**Background**

A maker of hot air stylers sells the handle, with its fan and heater, as the core of a set. The set lacks a head for tight curls. We need a removable curling tong attachment: a barrel with a thumb-operated clamp that dries and sets a wound lock of hair.

**Goals**

- Barrel 18 to 20 mm across, with at least 100 mm to wind on.
- At least 20% of the barrel's exposed surface pierced for air; clamped hair gets air too.
- With hair covering the barrel, at least 250 mm² stays open for the heater's air.
- The clamp opens at least 30 mm at its end. Shut, it lies within 0.5 mm of the barrel and presses at least 1 N at its end.
- Thumb force at most 10 N.
- The finished curl slides off over the far end, where fingers can steady the tool on at least 12 mm. Thumb and finger places stay touchable.

**Constraints**

- 100,000 a year.
- Handle, fixed: 37 mm air outlet; socket for a 41 mm skirt, 15 mm deep; two opposite lugs, 4 mm wide, sprung along the axis at 40 N/mm. Their track is 3.2 mm high, with a flat floor 18.2 mm from the axis, its lower edge 4.8 mm from the skirt's end. Locking takes at most 25° of turn.
- Air up to 130 °C.
- Loads: 50 N pulling the barrel off; 30 N sideways at the barrel's end; 70 N from a thumb, also while hair holds the clamp shut; a 1 m drop.
- Fits a 210 x 80 x 50 mm case; at most 70 g.
- The maker is a small-appliance firm with moulding, sheet metal, machining, finishing and assembly shops, and suppliers of castings, extrusions, wire goods, fasteners, rubber and electrical parts.

## Design

## What the hair, the thumb and the handle ask

The barrel is 19 mm across, in the middle of the allowed band. Heights below are from the skirt's lower end. The barrel leaves its collar at 56.5 mm and ends at 172.5 mm, so 116 mm is exposed, or 114 mm above the lever's front.

Three loads shape the structure:

- 30 N at the barrel's end gives 30 × 116 ≈ 3,500 N mm at the collar's rim. The plain 0.9 mm tube sees 3,500 × 9.5 / 2,100 ≈ 16 MPa, and some 1.6 times that where slots take over a third of the wall.
- 50 N of pull has to pass from metal into hot plastic.
- 70 N on the thumb pad has to end on a stop, not in the spring.

## Air that still flows when hair covers the barrel

Eight rows of ten slots, 6.6 × 3.4 mm, open 80 × 20 = 1,600 mm² of the 6,900 mm² exposed: 23%. Alternate rows sit half a pitch lower, which spreads the air along the curl.

Wound hair covers those slots, so the barrel cannot be the only outlet. The cup's top is therefore open round the barrel's inlet tube, bridged by six struts 2.3 mm thick. The ring between radii 10.8 and 16 mm, less the struts and a closed 48° sector, leaves about 320 mm². The closed sector lies beneath the lever and turns hot air away from it.

## Where the clamp turns

The pin lies 14.5 mm off the barrel's axis at height 47.5 mm, 10.3 mm below the blade's root. At 20° the root then moves 3.8 mm clear and the nose about 41 mm, so a thick lock enters along the whole blade.

| Choice | Taken | Alternative | Why it loses |
|---|---|---|---|
| Air outlet | Slots and open cup top | All air through the barrel | Even a 20 mm barrel has only a 260 mm² bore, and hair shuts its slots |
| Pin height | 10.3 mm below the blade's root | Level with the root | The root would open 4.85 × (1 − cos 20°) = 0.3 mm |
| Spring | Torsion coil round the pin | Compression spring under the pad | The pad moves 12 mm inward; the coil would stand in an open gap that catches hair |
| Barrel | Strip pierced flat, then rolled | Tube pierced from outside | 80 slots at eight angles need a die inside a 17 mm bore |
| Plastic | PA6-GF30 | ABS; glass-filled PPS | ABS softens below 130 °C; PPS is more brittle in a drop |

## A spring the thumb can beat

The wire is 1.5 mm on a 9 mm mean diameter, with 7.3 turns. E·d⁴/(64·D·n), with E = 187 GPa, gives 3.9 N mm per degree. The coil's axis lies 2 mm outside the pin, so the leg's push has a longer arm about the pin than about the coil. The lever sees about 175 N mm shut and 280 N mm open.

- At the nose: 175 / 120 ≈ 1.5 N.
- At the pad, whose push acts 35 mm from the pin: 5 N to start, 280 / 35 ≈ 8 N at full opening.
- In the wire: about 60° of wind gives 235 N mm, or some 810 MPa with the coil's curvature counted. That is under half the strength of hard spring wire.

## Stopping a hard thumb

Two gussets in the lever meet the ends of the two ribs that cradle the coil. Of the thumb's 70 × 35 N mm, the spring takes 280. The rest bears about 8.3 mm below the pin: some 260 N on 13 mm², or 20 MPa, where PA6-GF30 keeps over 50 MPa at 130 °C. The gusset toes lie flat on the ribs at 20°, so the load is not on an edge.

## Holding an aluminium barrel in hot plastic

The socket needs draft, so the barrel has 0.08 mm of radial play at its foot and more toward the rim. After the barrel drops in, its foot is expanded to fill the taper, with 0.045 mm of radial bite. At 130 °C the collar outgrows the barrel by an estimated 0.09 mm on the diameter, which uses up that bite. A 2.2 mm screw beneath the lever therefore clamps the barrel to the wall. Its hole is plunged inward to give 1.4 mm of thread: 50 / (2.2 × 1.4) ≈ 16 MPa, against the metal's yield of 190. The collar's 2.4 mm wall bears 50 / (2.2 × 2.4) ≈ 9.5 MPa, which the hot plastic also holds. A wedge key opposite the hinge lines the slot rows up with the blade.

## The pieces and how they are made

At 100,000 a year, moulds and press tools are justified.

| Piece | Material | Process | What it asks of the shape |
|---|---|---|---|
| Base | PA6-GF30 | Injection moulding | Core and cavity meet at the windows; struts draw downward; splits form the lug tracks; a slide forms the screw hole |
| Barrel | Aluminium 5052-H32, 0.9 mm | Pierced strip, rolled, seam welded, anodised | Webs of 4 mm; seam between two rows, under the blade |
| Tip | PA6-GF30 | Injection moulding | Cored from both ends, drafted; splits for the pockets |
| Blade | Half-hard stainless steel 301, 1.2 mm | Blanked, formed, pierced, tumbled | 1.5 mm inner bend; rounded nose |
| Lever | PA6-GF30 | Moulded round the blade's tang | Open underside, 1.8 mm cheeks |
| Torsion spring | Stainless spring steel 301 | Coiled on a wire former | Loaded so that it winds tighter |
| Pivot pin | Stainless steel 304 | Cold headed, tumbled | Hollow tail for rolling |

Only the 2.2 × 6.5 mm thread-forming screw is bought as a standard part.

## Putting it together

1. Mould the lever round the finished blade.
2. Push the tip into the barrel and stake four dimples into its pockets.
3. Drop the barrel onto its key. Expand the foot from inside, through the cup, and plunge the screw hole.
4. Drive the screw while its head is still in reach.
5. Set the spring in its cradle, short leg in its hole; it stands by itself.
6. Lower the lever, which winds the spring, until the holes line up.
7. Insert the pin and roll its tail over the far ear.

## Check against the brief

| Target | Verdict |
|---|---|
| 100,000 a year | Met by the choice of processes |
| Barrel 18–20 mm, 100 mm to wind on | Met: 19 mm, 114 mm |
| 20% open; air to clamped hair | Met: 23%, of which the shut blade hides about a quarter; ten blade slots overlap a barrel row |
| 250 mm² with the barrel covered | Met: about 320 mm² |
| Opening 30 mm | Met: about 41 mm |
| Shut within 0.5 mm | Met: 0.15 mm at most; the nose touches first |
| 1 N at the clamp's end | Met by calculation: 1.5 N |
| Thumb force 10 N | Met by calculation: 5 to 8 N |
| Curl slides off | Met in shape: the tip is no wider than the barrel |
| 12 mm finger place | Met: 15 mm |
| Touchable places | To be tested: the tip is closed to the hot air, but heat comes up the barrel's metal |
| Handle fit, 25° turn | Met: 41 mm skirt, 37 mm mouth, about 17° |
| 130 °C air | To be tested for ageing; PA6 melts near 220 °C |
| 50 N pull | Met by calculation, on the screw alone |
| 30 N sideways | To be tested; the hot end may give an estimated 3.4 mm |
| 70 N thumb, clamp free | Met by calculation: 20 MPa at the stop |
| 70 N thumb, clamp held by hair | To be tested: the blade's root holds by calculation, with 2,085 of 2,360 N mm; the lever's plastic takes the same moment |
| 1 m drop | To be tested |
| Case 210 × 80 × 50 mm | Met: 188 × 70 × 41 mm, shut |
| 70 g | To be weighed: about 68 g by calculation (barrel 16, blade 18, small metal parts 5, plastic 29) |

The blade's root decides its metal. Taken as a flat 13 × 1.2 mm strip, aluminium 5052-H32 would yield near 190 × 3.1 ≈ 590 N mm, which about 23 N on the pad reaches when hair holds the blade's nose; 70 N brings (70 × 35 − 175) × 110 / 120 ≈ 2,085 N mm. The blade is therefore half-hard stainless steel 301, which yields near 760 × 3.1 ≈ 2,360 N mm and keeps the root slim enough to fit between the ears; it costs about 12 g and harder forming, still to be tried on the flared tang. The first slot leaves about 11 mm of width: taken flat, that yields near 760 × 2.6 ≈ 2,000 N mm, against 19 × 103 ≈ 1,950, but the blade's curve, some 3 mm deep there, at least doubles its strength. The lever's plastic takes the same moment at the root and is still to be tested. The lock's detent is a rigid 0.3 mm bump, so it depends on the handle's lugs staying sprung.

A tip open to the barrel would let air of up to 130 °C fill the place where fingers steady the tool. The tip therefore has a 1.8 mm floor, 2 mm below the barrel's end, and its hollow opens at the far end instead. The floor lies level with the dimples and backs them as they are staked. Two crossed ribs part the hollow into four wells that take nothing thicker than about 5.5 mm, so fingertips stay off the floor; the wells open the way the curl leaves, so they don't hook it. Heat still comes up the barrel's metal, so the touch test stays.

design.py (build123d, millimetres) builds the pieces and their assembly, and ends with product, the parts list, where each made piece names the folder of its shop programs. Its other words: bodies: what moves as one, the first standing still; joins: how the copies of a body hold; joints: a tree, each at 0 in the pose drawn; lifted: off the floor for this move; stops: copies that meet at the end of a range; springs: their two ends; order: each copy with the way it comes from, and how far; show: about six seconds of the product at work; set: formed after fitting; part_of: the larger machine; yearly: how many are made in a year; spec: the ratings, loads, sizes and flows of such a product.

FILE: design.py
"""Curling tong attachment for a hot air styler."""
from math import cos, degrees, radians, sin, tan

from build123d import *


DRAFT, BORE_DRAFT = 1, 0.6
STANDING = (Align.CENTER, Align.CENTER, Align.MIN)

# Barrel: eight rows of air slots, every other row half a pitch lower
BARREL_R, BARREL_T = 9.5, 0.9
BARREL_BORE = BARREL_R - BARREL_T
BARREL_Z, BARREL_TOP = 31, 172.5
SLOT_L, SLOT_W, SLOT_PITCH, SLOT_Z = 6.6, 3.4, 10.6, 67
ROWS, SLOTS = 8, 10
SEAM_AT, SEAM_GAP = 180 - 180 / ROWS, 0.12  # butt weld between two rows, under the blade
DIMPLES, DIMPLE_Z, DIMPLE_DEPTH, DIMPLE_BALL = 4, 169.5, 0.45, 1.3
KEY_W, KEY_TIP, KEY_H, KEY_PLAY = 3, 1.4, 3, 0.1  # a wedge that finds the barrel's notch and sets the rows to the hinge

# Tip
TIP_TOP, TIP_TOP_R, TIP_EDGE, TIP_WALL, TIP_RIB = 187.7, 9.25, 0.9, 1.8, 1.2
REVEAL = 0.4  # the groove between tip and barrel
SPIGOT_L, SPIGOT_R, SPIGOT_BORE, SPIGOT_LEAD = 6.5, BARREL_BORE - 0.1, 7, 0.4
BITE, INDEX_W, INDEX_H = 0.04, 2, 0.8  # the dimples press into their pockets; a notch sets these to the staking tool
TIP_H = TIP_TOP - BARREL_TOP + SPIGOT_L

# Base: the straight skirt plugs into the styler's own handle, whose lugs run in the slots.
# The lugs are 4 wide and sprung along the axis at 40 N/mm, so that they ride over the detents
SKIRT_R, SKIRT_H, SKIRT_LEAD, NECK_R, NECK_Z, CUP_H = 20.5, 15, 0.4, 18.3, 27.5, 32
MOUTH_R, RIM_R, RIM_EDGE, RIM_FALL = 18.5, 16, 1.1, 0.2
ENTRY_W, BAYONET_L, BAYONET_Z, BAYONET_H, DETENT = 5.2, 10.6, 4.8, 3.2, 0.3
ARROW = [(-6.3, 19.8), (-4, 16.7), (-3.5, 18.5), (-0.3, 18.5), (0.9, 17), (1.7, 17.7), (0.2, 19.7)]  # the way to lock
ARROW_FACE = (20.7, 19.1, 6)  # a cone that stands 0.3 proud of the cup's flank
BAYONET_FLOOR, BACKING_T = 18.2, 1.1  # the wall behind each slot's cross leg
INLET_R, INLET_Z, BELL_R = 10.8, 28, 9.8  # the barrel's socket reaches into the cup and ends in a bell mouth
STRUTS, STRUT_T, STRUT_R, STRUT_FOOT = 6, 2.3, 11.7, 24
SHIELD_ARC, SHIELD_H = 48, 3  # a closed sector that keeps the hot air off the lever
COLLAR_R, COLLAR_Z, COLLAR_TOP, COLLAR_EDGE = 12, 37, 56.5, 0.8
SEAT_PLAY, GRIP, FOOT_TOP = 0.08, 0.045, 52  # the barrel drops into its socket, and its foot is then expanded to fill it
EAR_X, EAR_Z, EAR_CORNER, EAR_Y, EAR_ROOT = -18.5, 42, 2.5, 9, 0.4
NOTCH_X, NOTCH_Z, RING_R = -7, 53.4, 11.95  # room for the lever's front; below it the collar is a closed ring
SCREW_D, SCREW_L, SCREW_X, SCREW_Z = 2.2, 6.5, -12.1, 40  # clamps the barrel to the collar's wall, under the lever
SCREW_HOLE, SPOT_D, SPOT_H = 2.5, 4.6, 0.2
PIERCED_D, PILOT_D, PLUNGE_H = 0.9, 1.7, 0.5  # the screw forms its thread in a hole that is plunged in the fitted barrel
CRADLE_Y, CRADLE_T, CRADLE_TOP = 3.7, 2.1, 45  # two ribs that hold the spring's coil
STOP_X, STOP_TOP, STOP_RELIEF = -22.5, 41.5, 0.8  # their ends stop the lever
LEG_BOSS_W, LEG_BOSS_H, LEG_HOLE = 4.2, 2.5, 1.8  # takes the spring's short leg

# Hinge: a semi-tubular rivet, its head sunk in the near ear
PIN_X, PIN_Z, PIN_D = -14.5, 47.5, 3
HEAD_D, HEAD_H, HEAD_EDGE, HEAD_SEAT = 3.7, 0.8, 0.2, 1
PIN_L = 2 * COLLAR_R - HEAD_SEAT
ROLL_D, ROLL_H, TAIL_BORE, TAIL_DEPTH = 4.4, 0.5, 2, 1  # its tail is rolled over the far ear
EAR_HOLE, EAR_MOUTH, LEVER_HOLE = PIN_D + 0.1, HEAD_D + 0.3, PIN_D + 0.2
POSE, FULL_OPEN = 14, 20  # degrees from shut

# Blade, as it lies shut on the barrel
BLADE_T, BLADE_R, BLADE_TOP, BLADE_NOSE = 1.2, 9.65, 167.2, 13
BLADE_SLOT_Z = 66
BLADE_SLOTS = [BLADE_SLOT_Z + SLOT_PITCH * i for i in range(SLOTS)]
BLADE_W, ROOT_W, TAPER_Z, ROOT_Z = 15.4, 13, 69.5, 57.8  # across its inner face
TANG_L, TANG_END, TANG_BEND, TANG_ANGLE = 9, 19.5, 1.5, 85  # as wide as the root, moulded into the lever
TANG_HOLE, TANG_HOLE_R = 3, 15.5

# Lever, shut, as (x, z) from the pin
FRONT_X, LEVER_W, LEVER_TAPER, LEVER_L, LEVER_EDGE, LEVER_WALL = 4.8, 17.8, 1.2, 41.4, 1.1, 1.8
BACK = [(FRONT_X, 10.7), (-3.7, 9.9), (-11, 7.8), (-17.5, 3.8), (-23, -4), (-28, -15.5), (-32.5, -32), (-34.5, -43)]
BELLY = [(FRONT_X, -4), (-3, -7.3), (-10.5, -10.3), (-16, -13.6), (-20.2, -18.6), (-24, -25.5), (-27.4, -33.5), (-31, -43)]
ROOF = [(FRONT_X, 6.4), (-4, 6), (-11, 5), (-16.2, 2.2), (-21.2, -4.9), (-26, -16.2), (-30.4, -32.5), (-32.5, -43)]
PAD_AT, PAD_LEAN, PAD_FLAT, PAD_R, PAD_DEPTH = (-31.7, -28.7), 13.5, 10, 26, 0.6
SADDLE = [(FRONT_X, -7.7), (6.2, -7.6), (6.2, 7.6), (FRONT_X, 7.7)]  # its plan
LEDGE_H = 2.2  # the saddle's foot runs the lever's full width, and takes the gate
CHEEK_FRONT = [(FRONT_X, ROOF[0][1]), (4.2, 4.5), (4.2, 0), (1.8, -6.5), (FRONT_X, -6.5)]  # clears the collar
RIB_T, RIB_Z = 1.3, -7.5  # two gussets that meet the cradle's ends

# Torsion spring: about 175 N mm on the shut lever and 280 at full opening
WIRE, COIL_R, COIL_PITCH, COILS, WIND = 1.5, 4.5, 1.55, 7, 54  # WIND: degrees tighter than it is made, as drawn
FIXED_LEG, LEVER_LEG, LEG_DROP = 10, 10, 21
HEEL_R, HEEL_ANGLE, TOE_L = 3.5, 40, 3  # the long leg slides on the lever's roof with a round heel
COIL_X, COIL_Y, COIL_Z, COIL_PLAY = -16.45, 5.9, 47.2, 0.1  # at its short leg; the pin passes its bore freely
COIL_TURN = 360 * COILS + 90 + LEG_DROP
COIL_L = COIL_PITCH * COIL_TURN / 360
COIL = Pos(COIL_X, COIL_Y, COIL_Z) * Rot(90, 0, 0)
HEEL = Rot(0, 0, COIL_TURN) * Pos(COIL_R - HEEL_R, LEVER_LEG, COIL_L)  # the centre of its bend


def slope(angle):
    return tan(radians(angle))


def swung(angle):
    """The lever's place, so many degrees open."""
    return Pos(PIN_X, 0, PIN_Z) * Rot(0, -angle, 0)


def radial(angle, r, z):
    """A plane that faces outward from the barrel's axis, with its x upward."""
    return Plane(origin=(0, 0, z), x_dir=(0, 0, 1), z_dir=(cos(radians(angle)), sin(radians(angle)), 0)).offset(r)


def slot_rows():
    """Each row's angle and the heights of its slots."""
    return [(360 * row / ROWS, [SLOT_Z + SLOT_PITCH * (i - row % 2 / 2) for i in range(SLOTS)]) for row in range(ROWS)]


def key_outline(play=0):
    """The key's wedge as (up, across) from the barrel's shoulder."""
    foot, tip, top = KEY_W / 2 + play, KEY_TIP / 2 + play, KEY_H + 2 * play
    return [(0, -foot), (top, -tip), (top, tip), (0, foot)]


def cup_outside():
    with BuildPart() as cup:
        with BuildSketch(Plane.XZ) as section:
            with BuildLine():
                Polyline((SKIRT_R, SKIRT_H), (SKIRT_R, 2 * SKIRT_LEAD), (SKIRT_R - SKIRT_LEAD, 0), (0, 0), (0, CUP_H), (RIM_R, CUP_H),
                         (NECK_R, CUP_H - RIM_FALL), (NECK_R, NECK_Z))
                TangentArc((NECK_R, NECK_Z), (SKIRT_R, SKIRT_H), tangent=(0, -1))
            make_face()
            fillet(section.vertices().group_by(Axis.Y)[-2], RIM_EDGE)
        revolve(axis=Axis.Z)
    return cup.part


def cup_inside():
    """The air's room in the cup, up to the collar."""
    knee = (MOUTH_R - SKIRT_H * slope(BORE_DRAFT), SKIRT_H)
    with BuildPart() as room:
        with BuildSketch(Plane.XZ):
            with BuildLine():
                Polyline(knee, (MOUTH_R, 0), (0, 0), (0, COLLAR_Z), (STRUT_R, COLLAR_Z), (RIM_R, CUP_H))
                TangentArc((RIM_R, CUP_H), knee, tangent=(slope(DRAFT), -1))
            make_face()
        revolve(axis=Axis.Z)
        with BuildSketch(Plane.XY.offset(BAYONET_Z)):
            with GridLocations(0, 2 * (BAYONET_FLOOR - BACKING_T) + SKIRT_R, 1, 2):
                Rectangle(SKIRT_R, SKIRT_R)
        extrude(amount=CUP_H - BAYONET_Z, taper=-DRAFT, mode=Mode.SUBTRACT)
    return room.part


def socket_r(z):
    """The radius of the collar's bore at a height."""
    return BARREL_R + SEAT_PLAY + (z - BARREL_Z) * slope(BORE_DRAFT)


def barrel_socket():
    """The collar's drafted bore."""
    with BuildPart() as socket:
        with Locations((0, 0, BARREL_Z)):
            Cone(socket_r(BARREL_Z), socket_r(COLLAR_TOP), COLLAR_TOP - BARREL_Z, align=STANDING)
    return socket.part


def ear_gap():
    """The room between the ears, round and above the collar's closed ring."""
    with BuildPart() as gap:
        with BuildSketch(Plane.XY.offset(COLLAR_Z)) as plan:
            Rectangle(-1.5 * STOP_X, 2 * EAR_Y, align=(Align.MAX, Align.CENTER))
            Circle(RING_R, mode=Mode.SUBTRACT)
            fillet(plan.vertices().group_by(Axis.X)[-1], EAR_ROOT)
        extrude(amount=COLLAR_TOP - COLLAR_Z, taper=-BORE_DRAFT)
        with BuildSketch(Plane.XY.offset(NOTCH_Z)):
            with Locations((NOTCH_X, 0)):
                Rectangle(COLLAR_R, 2 * (EAR_Y + (NOTCH_Z - COLLAR_Z) * slope(BORE_DRAFT)), align=(Align.MAX, Align.CENTER))
        extrude(amount=COLLAR_TOP - NOTCH_Z, taper=-BORE_DRAFT)
    return gap.part


def coil_pocket():
    """The spring's room in the cradle, open upward."""
    r, flare = COIL_R + WIRE / 2 + COIL_PLAY, COIL_R * slope(DRAFT)
    with BuildPart() as pocket:
        with BuildSketch(Plane.XZ):
            with Locations((COIL_X, COIL_Z + COIL_PLAY)):
                Circle(r)
                Polygon((-r, 0), (r, 0), (r + 2 * flare, 2 * COIL_R), (-r - 2 * flare, 2 * COIL_R), align=None)
        extrude(amount=COIL_Y + WIRE, both=True)
    return pocket.part


def spring_cradle():
    """Two ribs with the screw's pad between them, and the boss for the spring's short leg."""
    leg = (COIL_X + COIL_R + (WIRE - LEG_HOLE) / 2, COIL_Y)
    with BuildPart() as cradle:
        with BuildSketch(Plane.XY.offset(COLLAR_Z)):
            with Locations((STOP_X, -CRADLE_Y), (STOP_X, CRADLE_Y)):
                Rectangle(-STOP_X - BARREL_R, CRADLE_T, align=(Align.MIN, Align.CENTER))
        extrude(amount=CRADLE_TOP - COLLAR_Z, taper=BORE_DRAFT)
        with BuildSketch(Plane.XY.offset(COLLAR_Z)):
            with Locations((SCREW_X - SPOT_H, 0)):
                Rectangle(-SCREW_X - BARREL_R, 2 * CRADLE_Y, align=(Align.MIN, Align.CENTER))
        extrude(amount=CRADLE_TOP - COLLAR_Z, taper=BORE_DRAFT)
        with BuildSketch(Plane.XY.offset(COLLAR_Z)):
            with Locations((leg[0] - LEG_BOSS_W / 2, leg[1])):
                Rectangle(1.5 * LEG_BOSS_W, LEG_BOSS_W, align=(Align.MIN, Align.CENTER))
        extrude(amount=LEG_BOSS_H, taper=DRAFT)
        with Locations((*leg, COLLAR_Z)):
            Cylinder(LEG_HOLE / 2, LEG_BOSS_H, align=STANDING, mode=Mode.SUBTRACT)
    return cradle.part


def sloping_struts():
    """The struts, and the shield that closes the windows under the lever."""
    slant = [(RIM_R + 1, CUP_H - 1), (RIM_R, CUP_H), (STRUT_R, COLLAR_Z), (BARREL_R, COLLAR_Z)]
    with BuildPart() as shield:
        with BuildSketch(Plane.XZ.rotated((0, 0, 180 - SHIELD_ARC / 2))):
            Polygon(*slant, (BARREL_R, COLLAR_Z - 0.5), (RIM_R + 1, CUP_H - 1 - SHIELD_H), align=None)
        revolve(axis=Axis.Z, revolution_arc=SHIELD_ARC)
    with BuildPart() as struts:
        with BuildSketch(Plane.XZ):
            Polygon(*slant, (BARREL_R, INLET_Z + 1), (RIM_R + 1, STRUT_FOOT), align=None)
        revolve(axis=Axis.Z)
        with BuildSketch(Plane.XY.offset(COLLAR_Z)):
            with PolarLocations(0, STRUTS // 2, angular_range=180):
                Rectangle(2 * SKIRT_R, STRUT_T)
        extrude(amount=STRUT_FOOT - COLLAR_Z - 1, taper=DRAFT, mode=Mode.INTERSECT)
        add(shield.part)
    return struts.part


def collar_and_ears():
    with BuildPart() as collar:
        with BuildSketch(Plane.XY.offset(EAR_Z)):
            Circle(COLLAR_R)
            Rectangle(-EAR_X, 2 * COLLAR_R, align=(Align.MAX, Align.CENTER))
        extrude(amount=COLLAR_TOP - EAR_Z)
        fillet(collar.edges().filter_by(Axis.Y).group_by(Axis.X)[0], EAR_CORNER)
        fillet(collar.edges().filter_by(Axis.X).group_by(Axis.Z)[-1], COLLAR_EDGE)
        with BuildSketch(Plane.XY.offset(COLLAR_Z)):
            Circle(COLLAR_R)
        extrude(amount=EAR_Z + COLLAR_EDGE - COLLAR_Z)
        add(ear_gap(), mode=Mode.SUBTRACT)
        add(spring_cradle())
        add(coil_pocket(), mode=Mode.SUBTRACT)
        with BuildSketch(Plane.XY.offset(COLLAR_Z)):
            Circle(INLET_R)
        extrude(amount=INLET_Z - COLLAR_Z, taper=BORE_DRAFT)
        with Locations(radial(180, SPOT_H - SCREW_X, SCREW_Z)):
            CounterBoreHole(SCREW_HOLE / 2, SPOT_D / 2, SPOT_H, COLLAR_R / 2)
        with Locations(Plane.XZ.offset(COLLAR_R) * Pos(PIN_X, PIN_Z)):
            CounterBoreHole(EAR_HOLE / 2, EAR_MOUTH / 2, HEAD_SEAT, 2 * COLLAR_R)
    return collar.part


def make_base():
    """Its origin is the middle of the cup's mouth."""
    sides = [Plane.XZ.rotated((0, 0, turn)) for turn in (0, 180)]
    with BuildPart() as arrows:
        with BuildSketch(*[side.offset(RIM_R) for side in sides]):
            Polygon(*ARROW, align=None)
        extrude(amount=SKIRT_R)
        with Locations((0, 0, SKIRT_H)):
            Cone(*ARROW_FACE, align=STANDING, mode=Mode.INTERSECT)
    with BuildPart() as base:
        add(cup_outside())
        add(arrows.part)
        # bayonet slots: the entry goes through the wall; the handle's lug rides up a gentle ramp and rests behind a steep one
        x0, x1, top = -BAYONET_L / 2, ENTRY_W - BAYONET_L / 2, BAYONET_Z + BAYONET_H
        with BuildSketch(*[side.offset(BAYONET_FLOOR) for side in sides]):
            Polygon((x0, 0), (x1, 0), (x1, BAYONET_Z), (x1 + 2 * DETENT, BAYONET_Z + DETENT), (x1 + 3 * DETENT, BAYONET_Z),
                    (-x0, BAYONET_Z), (-x0, top), (x0, top), align=None)
        with BuildSketch(*sides):
            Polygon((x0, 0), (x1, 0), (x1, BAYONET_Z), (x0, BAYONET_Z), align=None)
        extrude(amount=SKIRT_R, mode=Mode.SUBTRACT)
        add(cup_inside(), mode=Mode.SUBTRACT)
        add(sloping_struts())
        add(collar_and_ears())
        # the barrel's socket, its shoulder and key, and the bell mouth under it
        add(barrel_socket(), mode=Mode.SUBTRACT)
        with BuildSketch(radial(0, BARREL_BORE, BARREL_Z)):
            Polygon(*key_outline(), align=None)
        extrude(amount=1.5 * BARREL_T)
        with BuildSketch(Plane.XZ):
            with BuildLine():
                Polyline((BELL_R, INLET_Z), (0, INLET_Z), (0, BARREL_Z), (BARREL_BORE, BARREL_Z))
                TangentArc((BARREL_BORE, BARREL_Z), (BELL_R, INLET_Z), tangent=(slope(DRAFT), -1))
            make_face()
        revolve(axis=Axis.Z, mode=Mode.SUBTRACT)
    return base.part


def make_barrel(fitted=True):
    """Its origin is the middle of its lower end. Foot, plunged hole and dimples are set once it is fitted."""
    expanded = [(socket_r(BARREL_Z) + GRIP, BARREL_Z), (socket_r(FOOT_TOP) + GRIP, FOOT_TOP), (BARREL_R, NOTCH_Z)]
    foot = expanded if fitted else [(BARREL_R, BARREL_Z)]
    outside = [(r, z - BARREL_Z) for r, z in [*foot, (BARREL_R, BARREL_TOP)]]
    punches = [radial(360 * i / DIMPLES, BARREL_R + DIMPLE_BALL - DIMPLE_DEPTH, DIMPLE_Z - BARREL_Z) for i in range(DIMPLES)]
    with BuildPart() as dimples:
        with Locations(*punches):
            Sphere(DIMPLE_BALL + BARREL_T)
        Cylinder(BARREL_R - BARREL_T / 2, 2 * BARREL_TOP, mode=Mode.INTERSECT)
    with BuildPart() as barrel:
        with BuildSketch(Plane.XZ):
            Polygon(*[(r - BARREL_T, z) for r, z in reversed(outside)], *outside, align=None)
        revolve(axis=Axis.Z)
        with PolarLocations(BARREL_R, 1, SEAM_AT):  # the weld fills this gap; it is drawn open
            Box(4 * BARREL_T, SEAM_GAP, 2 * BARREL_TOP, mode=Mode.SUBTRACT)
        with BuildSketch(*[radial(angle, COLLAR_R, z - BARREL_Z) for angle, heights in slot_rows() for z in heights]):
            SlotOverall(SLOT_L, SLOT_W)
        with BuildSketch(radial(0, COLLAR_R, 0)):
            Polygon(*key_outline(KEY_PLAY), align=None)
        with BuildSketch(radial(180, COLLAR_R, SCREW_Z - BARREL_Z)):
            Circle(PIERCED_D / 2)
        extrude(amount=-COLLAR_R / 2, mode=Mode.SUBTRACT)
        if fitted:
            with Locations(radial(180, socket_r(SCREW_Z) + GRIP - BARREL_T - PLUNGE_H, SCREW_Z - BARREL_Z)):
                Cylinder(PILOT_D / 2 + BARREL_T / 2, PLUNGE_H + BARREL_T / 2, align=STANDING)
                Cylinder(PILOT_D / 2, BARREL_R, mode=Mode.SUBTRACT)
            add(dimples.part)
            with Locations(*punches):
                Sphere(DIMPLE_BALL, mode=Mode.SUBTRACT)
    return barrel.part


def make_tip():
    """Its origin is the middle of the spigot's end."""
    level = DIMPLE_Z - BARREL_TOP + SPIGOT_L  # a floor at the dimples' height keeps the barrel's hot air from the fingers
    foot, floor, neck = level - TIP_WALL / 2, level + TIP_WALL / 2, BARREL_R - REVEAL
    with BuildPart() as tip:
        with BuildSketch(Plane.XZ) as section:
            Polygon((0, floor), (0, foot), (SPIGOT_BORE - foot * slope(BORE_DRAFT), foot), (SPIGOT_BORE, 0),
                    (SPIGOT_R - SPIGOT_LEAD, 0), (SPIGOT_R, 2 * SPIGOT_LEAD), (SPIGOT_R, SPIGOT_L), (neck, SPIGOT_L),
                    (neck, SPIGOT_L + REVEAL), (BARREL_R, SPIGOT_L + REVEAL), (TIP_TOP_R, TIP_H),
                    (SPIGOT_BORE + (TIP_H - floor) * slope(BORE_DRAFT), TIP_H), (SPIGOT_BORE, floor), align=None)
            fillet(section.vertices().group_by(Axis.Y)[-1], TIP_EDGE)
        revolve(axis=Axis.Z)
        # two crossed ribs keep fingertips off the floor
        with BuildSketch(*[Plane.XY.rotated((0, 0, turn)).offset(level) for turn in (0, 90)]):
            Rectangle(2 * SPIGOT_BORE + TIP_WALL, TIP_RIB)
        extrude(amount=TIP_H - TIP_WALL - level, taper=BORE_DRAFT)
        # a pocket for each dimple, and the notch that the staking mandrel picks up
        with Locations((0, 0, level)):
            with PolarLocations(BARREL_R + DIMPLE_BALL - DIMPLE_DEPTH + BITE, DIMPLES, 180 / DIMPLES):
                Sphere(DIMPLE_BALL + BARREL_T, mode=Mode.SUBTRACT)
        with Locations((0, SPIGOT_BORE, 0)):
            Box(INDEX_W, SPIGOT_R, 2 * INDEX_H, mode=Mode.SUBTRACT)
    return tip.part


def blade_line(lift, beyond=0):
    """The blade in section, lift outside its inner face: down the barrel, then outward as the tang."""
    with BuildLine() as line:
        down = Line((-BLADE_R - lift, BLADE_TOP + 1 + beyond), (-BLADE_R - lift, ROOT_Z))
        bend = JernArc(down @ 1, down % 1, TANG_BEND + BLADE_T - lift, -TANG_ANGLE)
        Line(bend @ 1, bend @ 1 + (bend % 1) * (TANG_L + beyond))
    return line.wire()


def blade_outline():
    """Half the outline of the blade's inner face, as (across, up) from the root to the nose."""
    edge, nose = BLADE_W / 2, BLADE_TOP - BLADE_NOSE
    with BuildLine() as half:
        Polyline((ROOT_W / 2, ROOT_Z), (edge, TAPER_Z), (edge, nose))
        Bezier((edge, nose), (edge, BLADE_TOP), (0, BLADE_TOP), weights=[1, 1.1, 1])
    return half.wire()

def blade_shell():
    """The blade before it is pierced; its edges are square to the sheet."""
    with BuildPart() as outline:
        with BuildSketch(Plane.YZ):
            with BuildLine():
                Polyline((0, PIN_Z), (ROOT_W / 2, PIN_Z), (ROOT_W / 2, ROOT_Z))
                add(blade_outline())
                mirror(about=Plane.YZ)
            make_face()
        extrude(amount=-TANG_END)
    inner = Shell.revolve(Plane.YZ * blade_line(0), -180, Axis.Z) & outline.part
    return Solid.thicken(Shell(inner.faces()), BLADE_T)


def make_blade():
    """About the barrel's axis, at the height that it has when shut."""
    with BuildPart() as blade:
        add(blade_shell())
        with BuildSketch(*[radial(180, 0, z) for z in BLADE_SLOTS]):
            SlotOverall(SLOT_L, SLOT_W)
        extrude(amount=2 * BLADE_R, mode=Mode.SUBTRACT)
        with Locations((-TANG_HOLE_R, 0, ROOT_Z)):  # the lever's plastic runs through this hole
            Cylinder(TANG_HOLE / 2, 2 * TANG_L, mode=Mode.SUBTRACT)
    return blade.part


def lever_plan(inset):
    """The lever's width and round end, tapering from its front face to the thumb."""
    with BuildPart() as plan:
        with BuildSketch(Plane.YZ.offset(FRONT_X + 1)):
            SlotOverall(2 * (LEVER_L - inset), LEVER_W - 2 * inset, rotation=90)
        extrude(amount=-LEVER_L - FRONT_X, taper=LEVER_TAPER)
    return plan.part

def under(curve):
    """All that lies under a curve of the lever's side view."""
    with BuildPart() as slab:
        with BuildSketch(Plane.XZ):
            with BuildLine():
                Spline(*curve)
                Polyline(curve[-1], (FRONT_X, curve[-1][1]), curve[0])
            make_face()
        extrude(amount=LEVER_W, both=True)
    return slab.part


def lever_outside():
    with BuildPart() as outside:
        add(under(BACK))
        add(lever_plan(0), mode=Mode.INTERSECT)
        back = outside.faces().filter_by(GeomType.EXTRUSION)[0]
        fillet(back.edges().sort_by(Axis.X)[:-1], LEVER_EDGE)
        # the thumb's dish
        pad = Plane(Plane.XZ.location * Pos(*PAD_AT) * Rot(0, 0, -PAD_LEAN) * Pos(PAD_DEPTH - PAD_R, 0))
        with BuildSketch(pad):
            SlotCenterToCenter(PAD_FLAT, 2 * PAD_R, rotation=90)
            split(bisect_by=Plane.YZ, keep=Keep.BOTTOM)
        revolve(axis=Axis(pad.origin, pad.y_dir), mode=Mode.SUBTRACT)
    return outside.part


def lever_underside():
    """The hollow between the cheeks and all below them, less the two gussets."""
    with BuildPart() as gussets:
        with BuildSketch(Plane.YZ):
            with Locations((-CRADLE_Y, RIB_Z), (CRADLE_Y, RIB_Z)):
                Rectangle(RIB_T, LEVER_W, align=(Align.CENTER, Align.MIN))
        extrude(amount=-LEVER_L, taper=-BORE_DRAFT)
        # at full opening their toes lie flat on the cradle's ends
        with BuildSketch(swung(FULL_OPEN).inverse() * Plane.XZ.location):
            toe = [(STOP_X + (z - COLLAR_Z) * slope(BORE_DRAFT), z) for z in (CUP_H, STOP_TOP)]
            back = STOP_X - STOP_RELIEF
            Polygon(*toe, (back, STOP_TOP + STOP_RELIEF), (back, TAPER_Z), (0, TAPER_Z), (0, CUP_H), align=None)
        extrude(amount=LEVER_W, both=True, mode=Mode.SUBTRACT)
    with BuildPart() as underside:
        add(under(ROOF))
        add(lever_plan(LEVER_WALL), mode=Mode.INTERSECT)
        add(under(BELLY))
        with BuildSketch(Plane.XZ):
            Polygon(*CHEEK_FRONT, align=None)
        extrude(amount=LEVER_W, both=True)
        add(gussets.part, mode=Mode.SUBTRACT)
    return underside.part


def lever_saddle():
    """Two horns on the lever's front that carry the edges of the blade's root."""
    with BuildPart() as saddle:
        with BuildSketch(Plane.XY.offset(ROOF[0][1])):
            Polygon(*SADDLE, align=None)
        extrude(amount=BACK[0][1] - ROOF[0][1])
        with Locations((FRONT_X, 0, ROOF[0][1])):
            Box(SADDLE[1][0] - FRONT_X, LEVER_W - 0.1, LEDGE_H, align=(Align.MIN, Align.CENTER, Align.MIN))
        with Locations((-PIN_X, 0, 0)):
            Cylinder(BLADE_R + BLADE_T / 2, BLADE_TOP, mode=Mode.SUBTRACT)
    return saddle.part


def make_lever():
    """Its origin is the middle of the pivot; it is drawn shut, with room for the tang."""
    with BuildPart() as lever:
        add(lever_outside())
        add(lever_underside(), mode=Mode.SUBTRACT)
        add(lever_saddle())
        Cylinder(LEVER_HOLE / 2, 2 * LEVER_W, rotation=(90, 0, 0), mode=Mode.SUBTRACT)
        add(swung(0).inverse() * make_blade(), mode=Mode.SUBTRACT)
    return lever.part


def make_pin():
    """Its origin is under the head; it is drawn as set."""
    with BuildPart() as pin:
        with BuildSketch(Plane.XZ) as section:
            floor, end = TAIL_DEPTH - PIN_L, -PIN_L - ROLL_H
            Polygon((0, floor), (TAIL_BORE / 2, floor), (TAIL_BORE / 2, end), (ROLL_D / 2, end), (ROLL_D / 2, -PIN_L), (PIN_D / 2, -PIN_L),
                    (PIN_D / 2, 0), (HEAD_D / 2, 0), (HEAD_D / 2, HEAD_H), (0, HEAD_H), align=None)
            fillet(section.vertices().group_by(Axis.Y)[-1].sort_by(Axis.X)[-1], HEAD_EDGE)
            fillet(section.vertices().group_by(Axis.Y)[0], 0.9 * ROLL_H)
        revolve(axis=Axis.Z)
    return pin.part


def make_spring():
    """Its coil rises along z from the short leg."""
    with BuildPart() as spring:
        with BuildLine():
            Helix(COIL_PITCH, COIL_L, COIL_R)
        with BuildSketch(Plane.XZ):
            with Locations((COIL_R, 0)):
                Circle(WIRE / 2)
        sweep(is_frenet=True)
        first, last = spring.faces().filter_by(GeomType.PLANE).sort_by(Axis.Z)
        extrude(first, FIXED_LEG)
        extrude(last, LEVER_LEG)
        revolve(Pos(last.normal_at() * LEVER_LEG) * last, Axis(HEEL.position, (0, 0, 1)), HEEL_ANGLE)
        with BuildSketch(HEEL * Rot(0, 0, HEEL_ANGLE) * Pos(HEEL_R, 0) * Rot(-90, 0, 0)):
            Circle(WIRE / 2)
        extrude(amount=TOE_L)
    return spring.part


def make_screw():
    """A thread-forming pan head screw, bought."""
    with BuildPart() as screw:
        with BuildSketch(Plane.XZ):
            Polygon((0, -SCREW_L), (0.2, -SCREW_L), (SCREW_D / 2, 0.8 * SCREW_D - SCREW_L), (SCREW_D / 2, 0),
                    (2.1, 0), (2.1, 1.05), (1.4, 1.8), (0, 1.8), align=None)
        revolve(axis=Axis.Z)
    return screw.part


if __name__ == "__main__":
    assembly = Compound(children=[
        make_base(),  # Base-1
        Pos(0, 0, BARREL_Z) * make_barrel(),  # Barrel-1
        Pos(0, 0, BARREL_TOP - SPIGOT_L) * Rot(0, 0, 180 / DIMPLES) * make_tip(),  # Tip-1
        Pos(SCREW_X, 0, SCREW_Z) * Rot(0, -90, 0) * make_screw(),  # Barrel screw-1
        swung(POSE) * make_lever(),  # Lever-1
        swung(POSE) * swung(0).inverse() * make_blade(),  # Blade-1
        COIL * make_spring(),  # Torsion spring-1
        Pos(PIN_X, HEAD_SEAT - COLLAR_R, PIN_Z) * Rot(90, 0, 0) * make_pin(),  # Pivot pin-1
    ])

PLASTIC = {"material": "PA6-GF30", "finish": "#3e3e40 plastic"}
METAL = {"material": "aluminium 5052-H32", "finish": "#8e8e90 anodised aluminium"}
SHUT = -POSE - degrees((BLADE_R - BARREL_R) / (BLADE_TOP - PIN_Z))  # the blade's nose touches first

product = {
    "name": "Curling tong attachment for a hot air styler",
    "yearly": 100000,
    "part_of": "hot air styler",
    "pieces": {
        "Base": {"folder": "base", **PLASTIC},
        "Barrel": {"folder": "barrel", **METAL, "set": True},
        "Tip": {"folder": "tip", **PLASTIC},
        "Lever": {"folder": "lever", **PLASTIC},
        "Blade": {"folder": "blade", "material": "half-hard stainless steel 301", "finish": "stainless steel"},
        "Torsion spring": {"folder": "spring", "material": "stainless spring steel 301", "finish": "stainless steel"},
        "Pivot pin": {"folder": "pin", "material": "stainless steel 304", "finish": "stainless steel", "set": True},
        "Barrel screw": {"bought": f"TAPPING {SCREW_D}x{SCREW_L}"},
    },
    "bodies": {"frame": ["Base-1", "Barrel-1", "Tip-1", "Barrel screw-1", "Pivot pin-1", "Torsion spring-1"], "clamp": ["Lever-1", "Blade-1"]},
    "joins": [["Barrel-1", "Tip-1", "stake"], ["Lever-1", "Blade-1", "overmould"],
              ["Barrel-1", "Base-1", "crimp"],  # from inside, by a split mandrel at a set force; the screw clamps it, hot or cold
              ["Pivot pin-1", "Base-1", "stake"]],
    "joints": [{"name": "clamp", "type": "hinge", "on": "frame", "moves": "clamp", "at": [PIN_X, 0, PIN_Z], "axis": [0, -1, 0],
                "range": [SHUT, FULL_OPEN - POSE], "lifted": True}],
    "stops": [{"joint": "clamp", "at": SHUT, "between": ["Blade-1", "Barrel-1"]},
              {"joint": "clamp", "at": FULL_OPEN - POSE, "between": ["Lever-1", "Base-1"]}],
    "springs": [{"copy": "Torsion spring-1", "from": ["frame", [COIL_X + COIL_R, COIL_Y, COIL_Z - FIXED_LEG]],
                 "to": ["clamp", list((COIL * HEEL * Rot(0, 0, HEEL_ANGLE) * Pos(HEEL_R, TOE_L)).position)]}],
    "order": [
        {"put": ["Base-1"]},
        {"group": "barrel", "steps": [{"put": ["Barrel-1"]}, {"put": ["Tip-1"], "from": [0, 0, 1], "travel": 10}]},  # staked on a mandrel
        {"put": ["@barrel"], "from": [0, 0, 1], "travel": 30},  # then its foot is expanded and the screw's hole plunged
        {"put": ["Barrel screw-1"], "from": [-1, 0, 0], "travel": 20},
        {"put": ["Torsion spring-1"], "path": [[0, 0, 20], [-20, 0, 0]]},  # with its leg in the boss and its coil in the cradle, it stands by itself
        {"group": "clamp", "steps": [{"put": ["Blade-1"]}, {"put": ["Lever-1"], "from": [-1, 0, 0], "travel": 15}]},  # moulded round the tang, not slid on
        {"put": ["@clamp"], "path": [[0, 0, 20], [-45, 0, 0]]},  # coming down, its roof winds the spring
        {"put": ["Pivot pin-1"], "from": [0, -1, 0], "travel": 30},
    ],
    "spec": {
        "size": [None, 2 * SKIRT_R, TIP_TOP], "grams": 68, "use": "held", "drop_mm": 1000, "celsius": [-10, 130],
        "work": [{"drive": "clamp", "by": "finger", "out": "clamp", "travel": FULL_OPEN}],
        "loads": [{"on": "Barrel-1", "newtons": 50, "way": [0, 0, 1]},  # a curl is pulled off
                  {"on": "Barrel-1", "newtons": 30, "way": [-1, 0, 0], "at": [0, 0, BARREL_TOP]},  # wound hair and the second hand
                  {"on": "Blade-1", "newtons": 5, "way": [-1, 0, 0], "at": list((swung(POSE) * Pos(-PIN_X - BLADE_R, 0, 65)).position)},  # a tangle
                  {"joint": "clamp", "newtons": 70}],  # a thumb's full force
        "flows": [{"of": "air", "bar": 0.005, "in": [0, 0, 2], "out": [0, -BARREL_R + BARREL_T / 2, SLOT_Z + SLOT_PITCH * (SLOTS - 1)], "bore": 3},
                  # the windows pass about half of the air, which the handle's heater needs when hair covers the slots
                  {"of": "air", "bar": 0.005, "in": [0, 0, 2], "out": list(radial(90, (INLET_R + RIM_R) / 2, CUP_H - 1).origin), "bore": 3}],
    },
    "show": [{"move": {"clamp": SHUT}, "seconds": 1.2}, {"move": {"clamp": FULL_OPEN - POSE}, "seconds": 1.8},
             {"move": {"clamp": SHUT}, "seconds": 1.5}, {"move": {"clamp": 0}, "seconds": 1.5}],
}
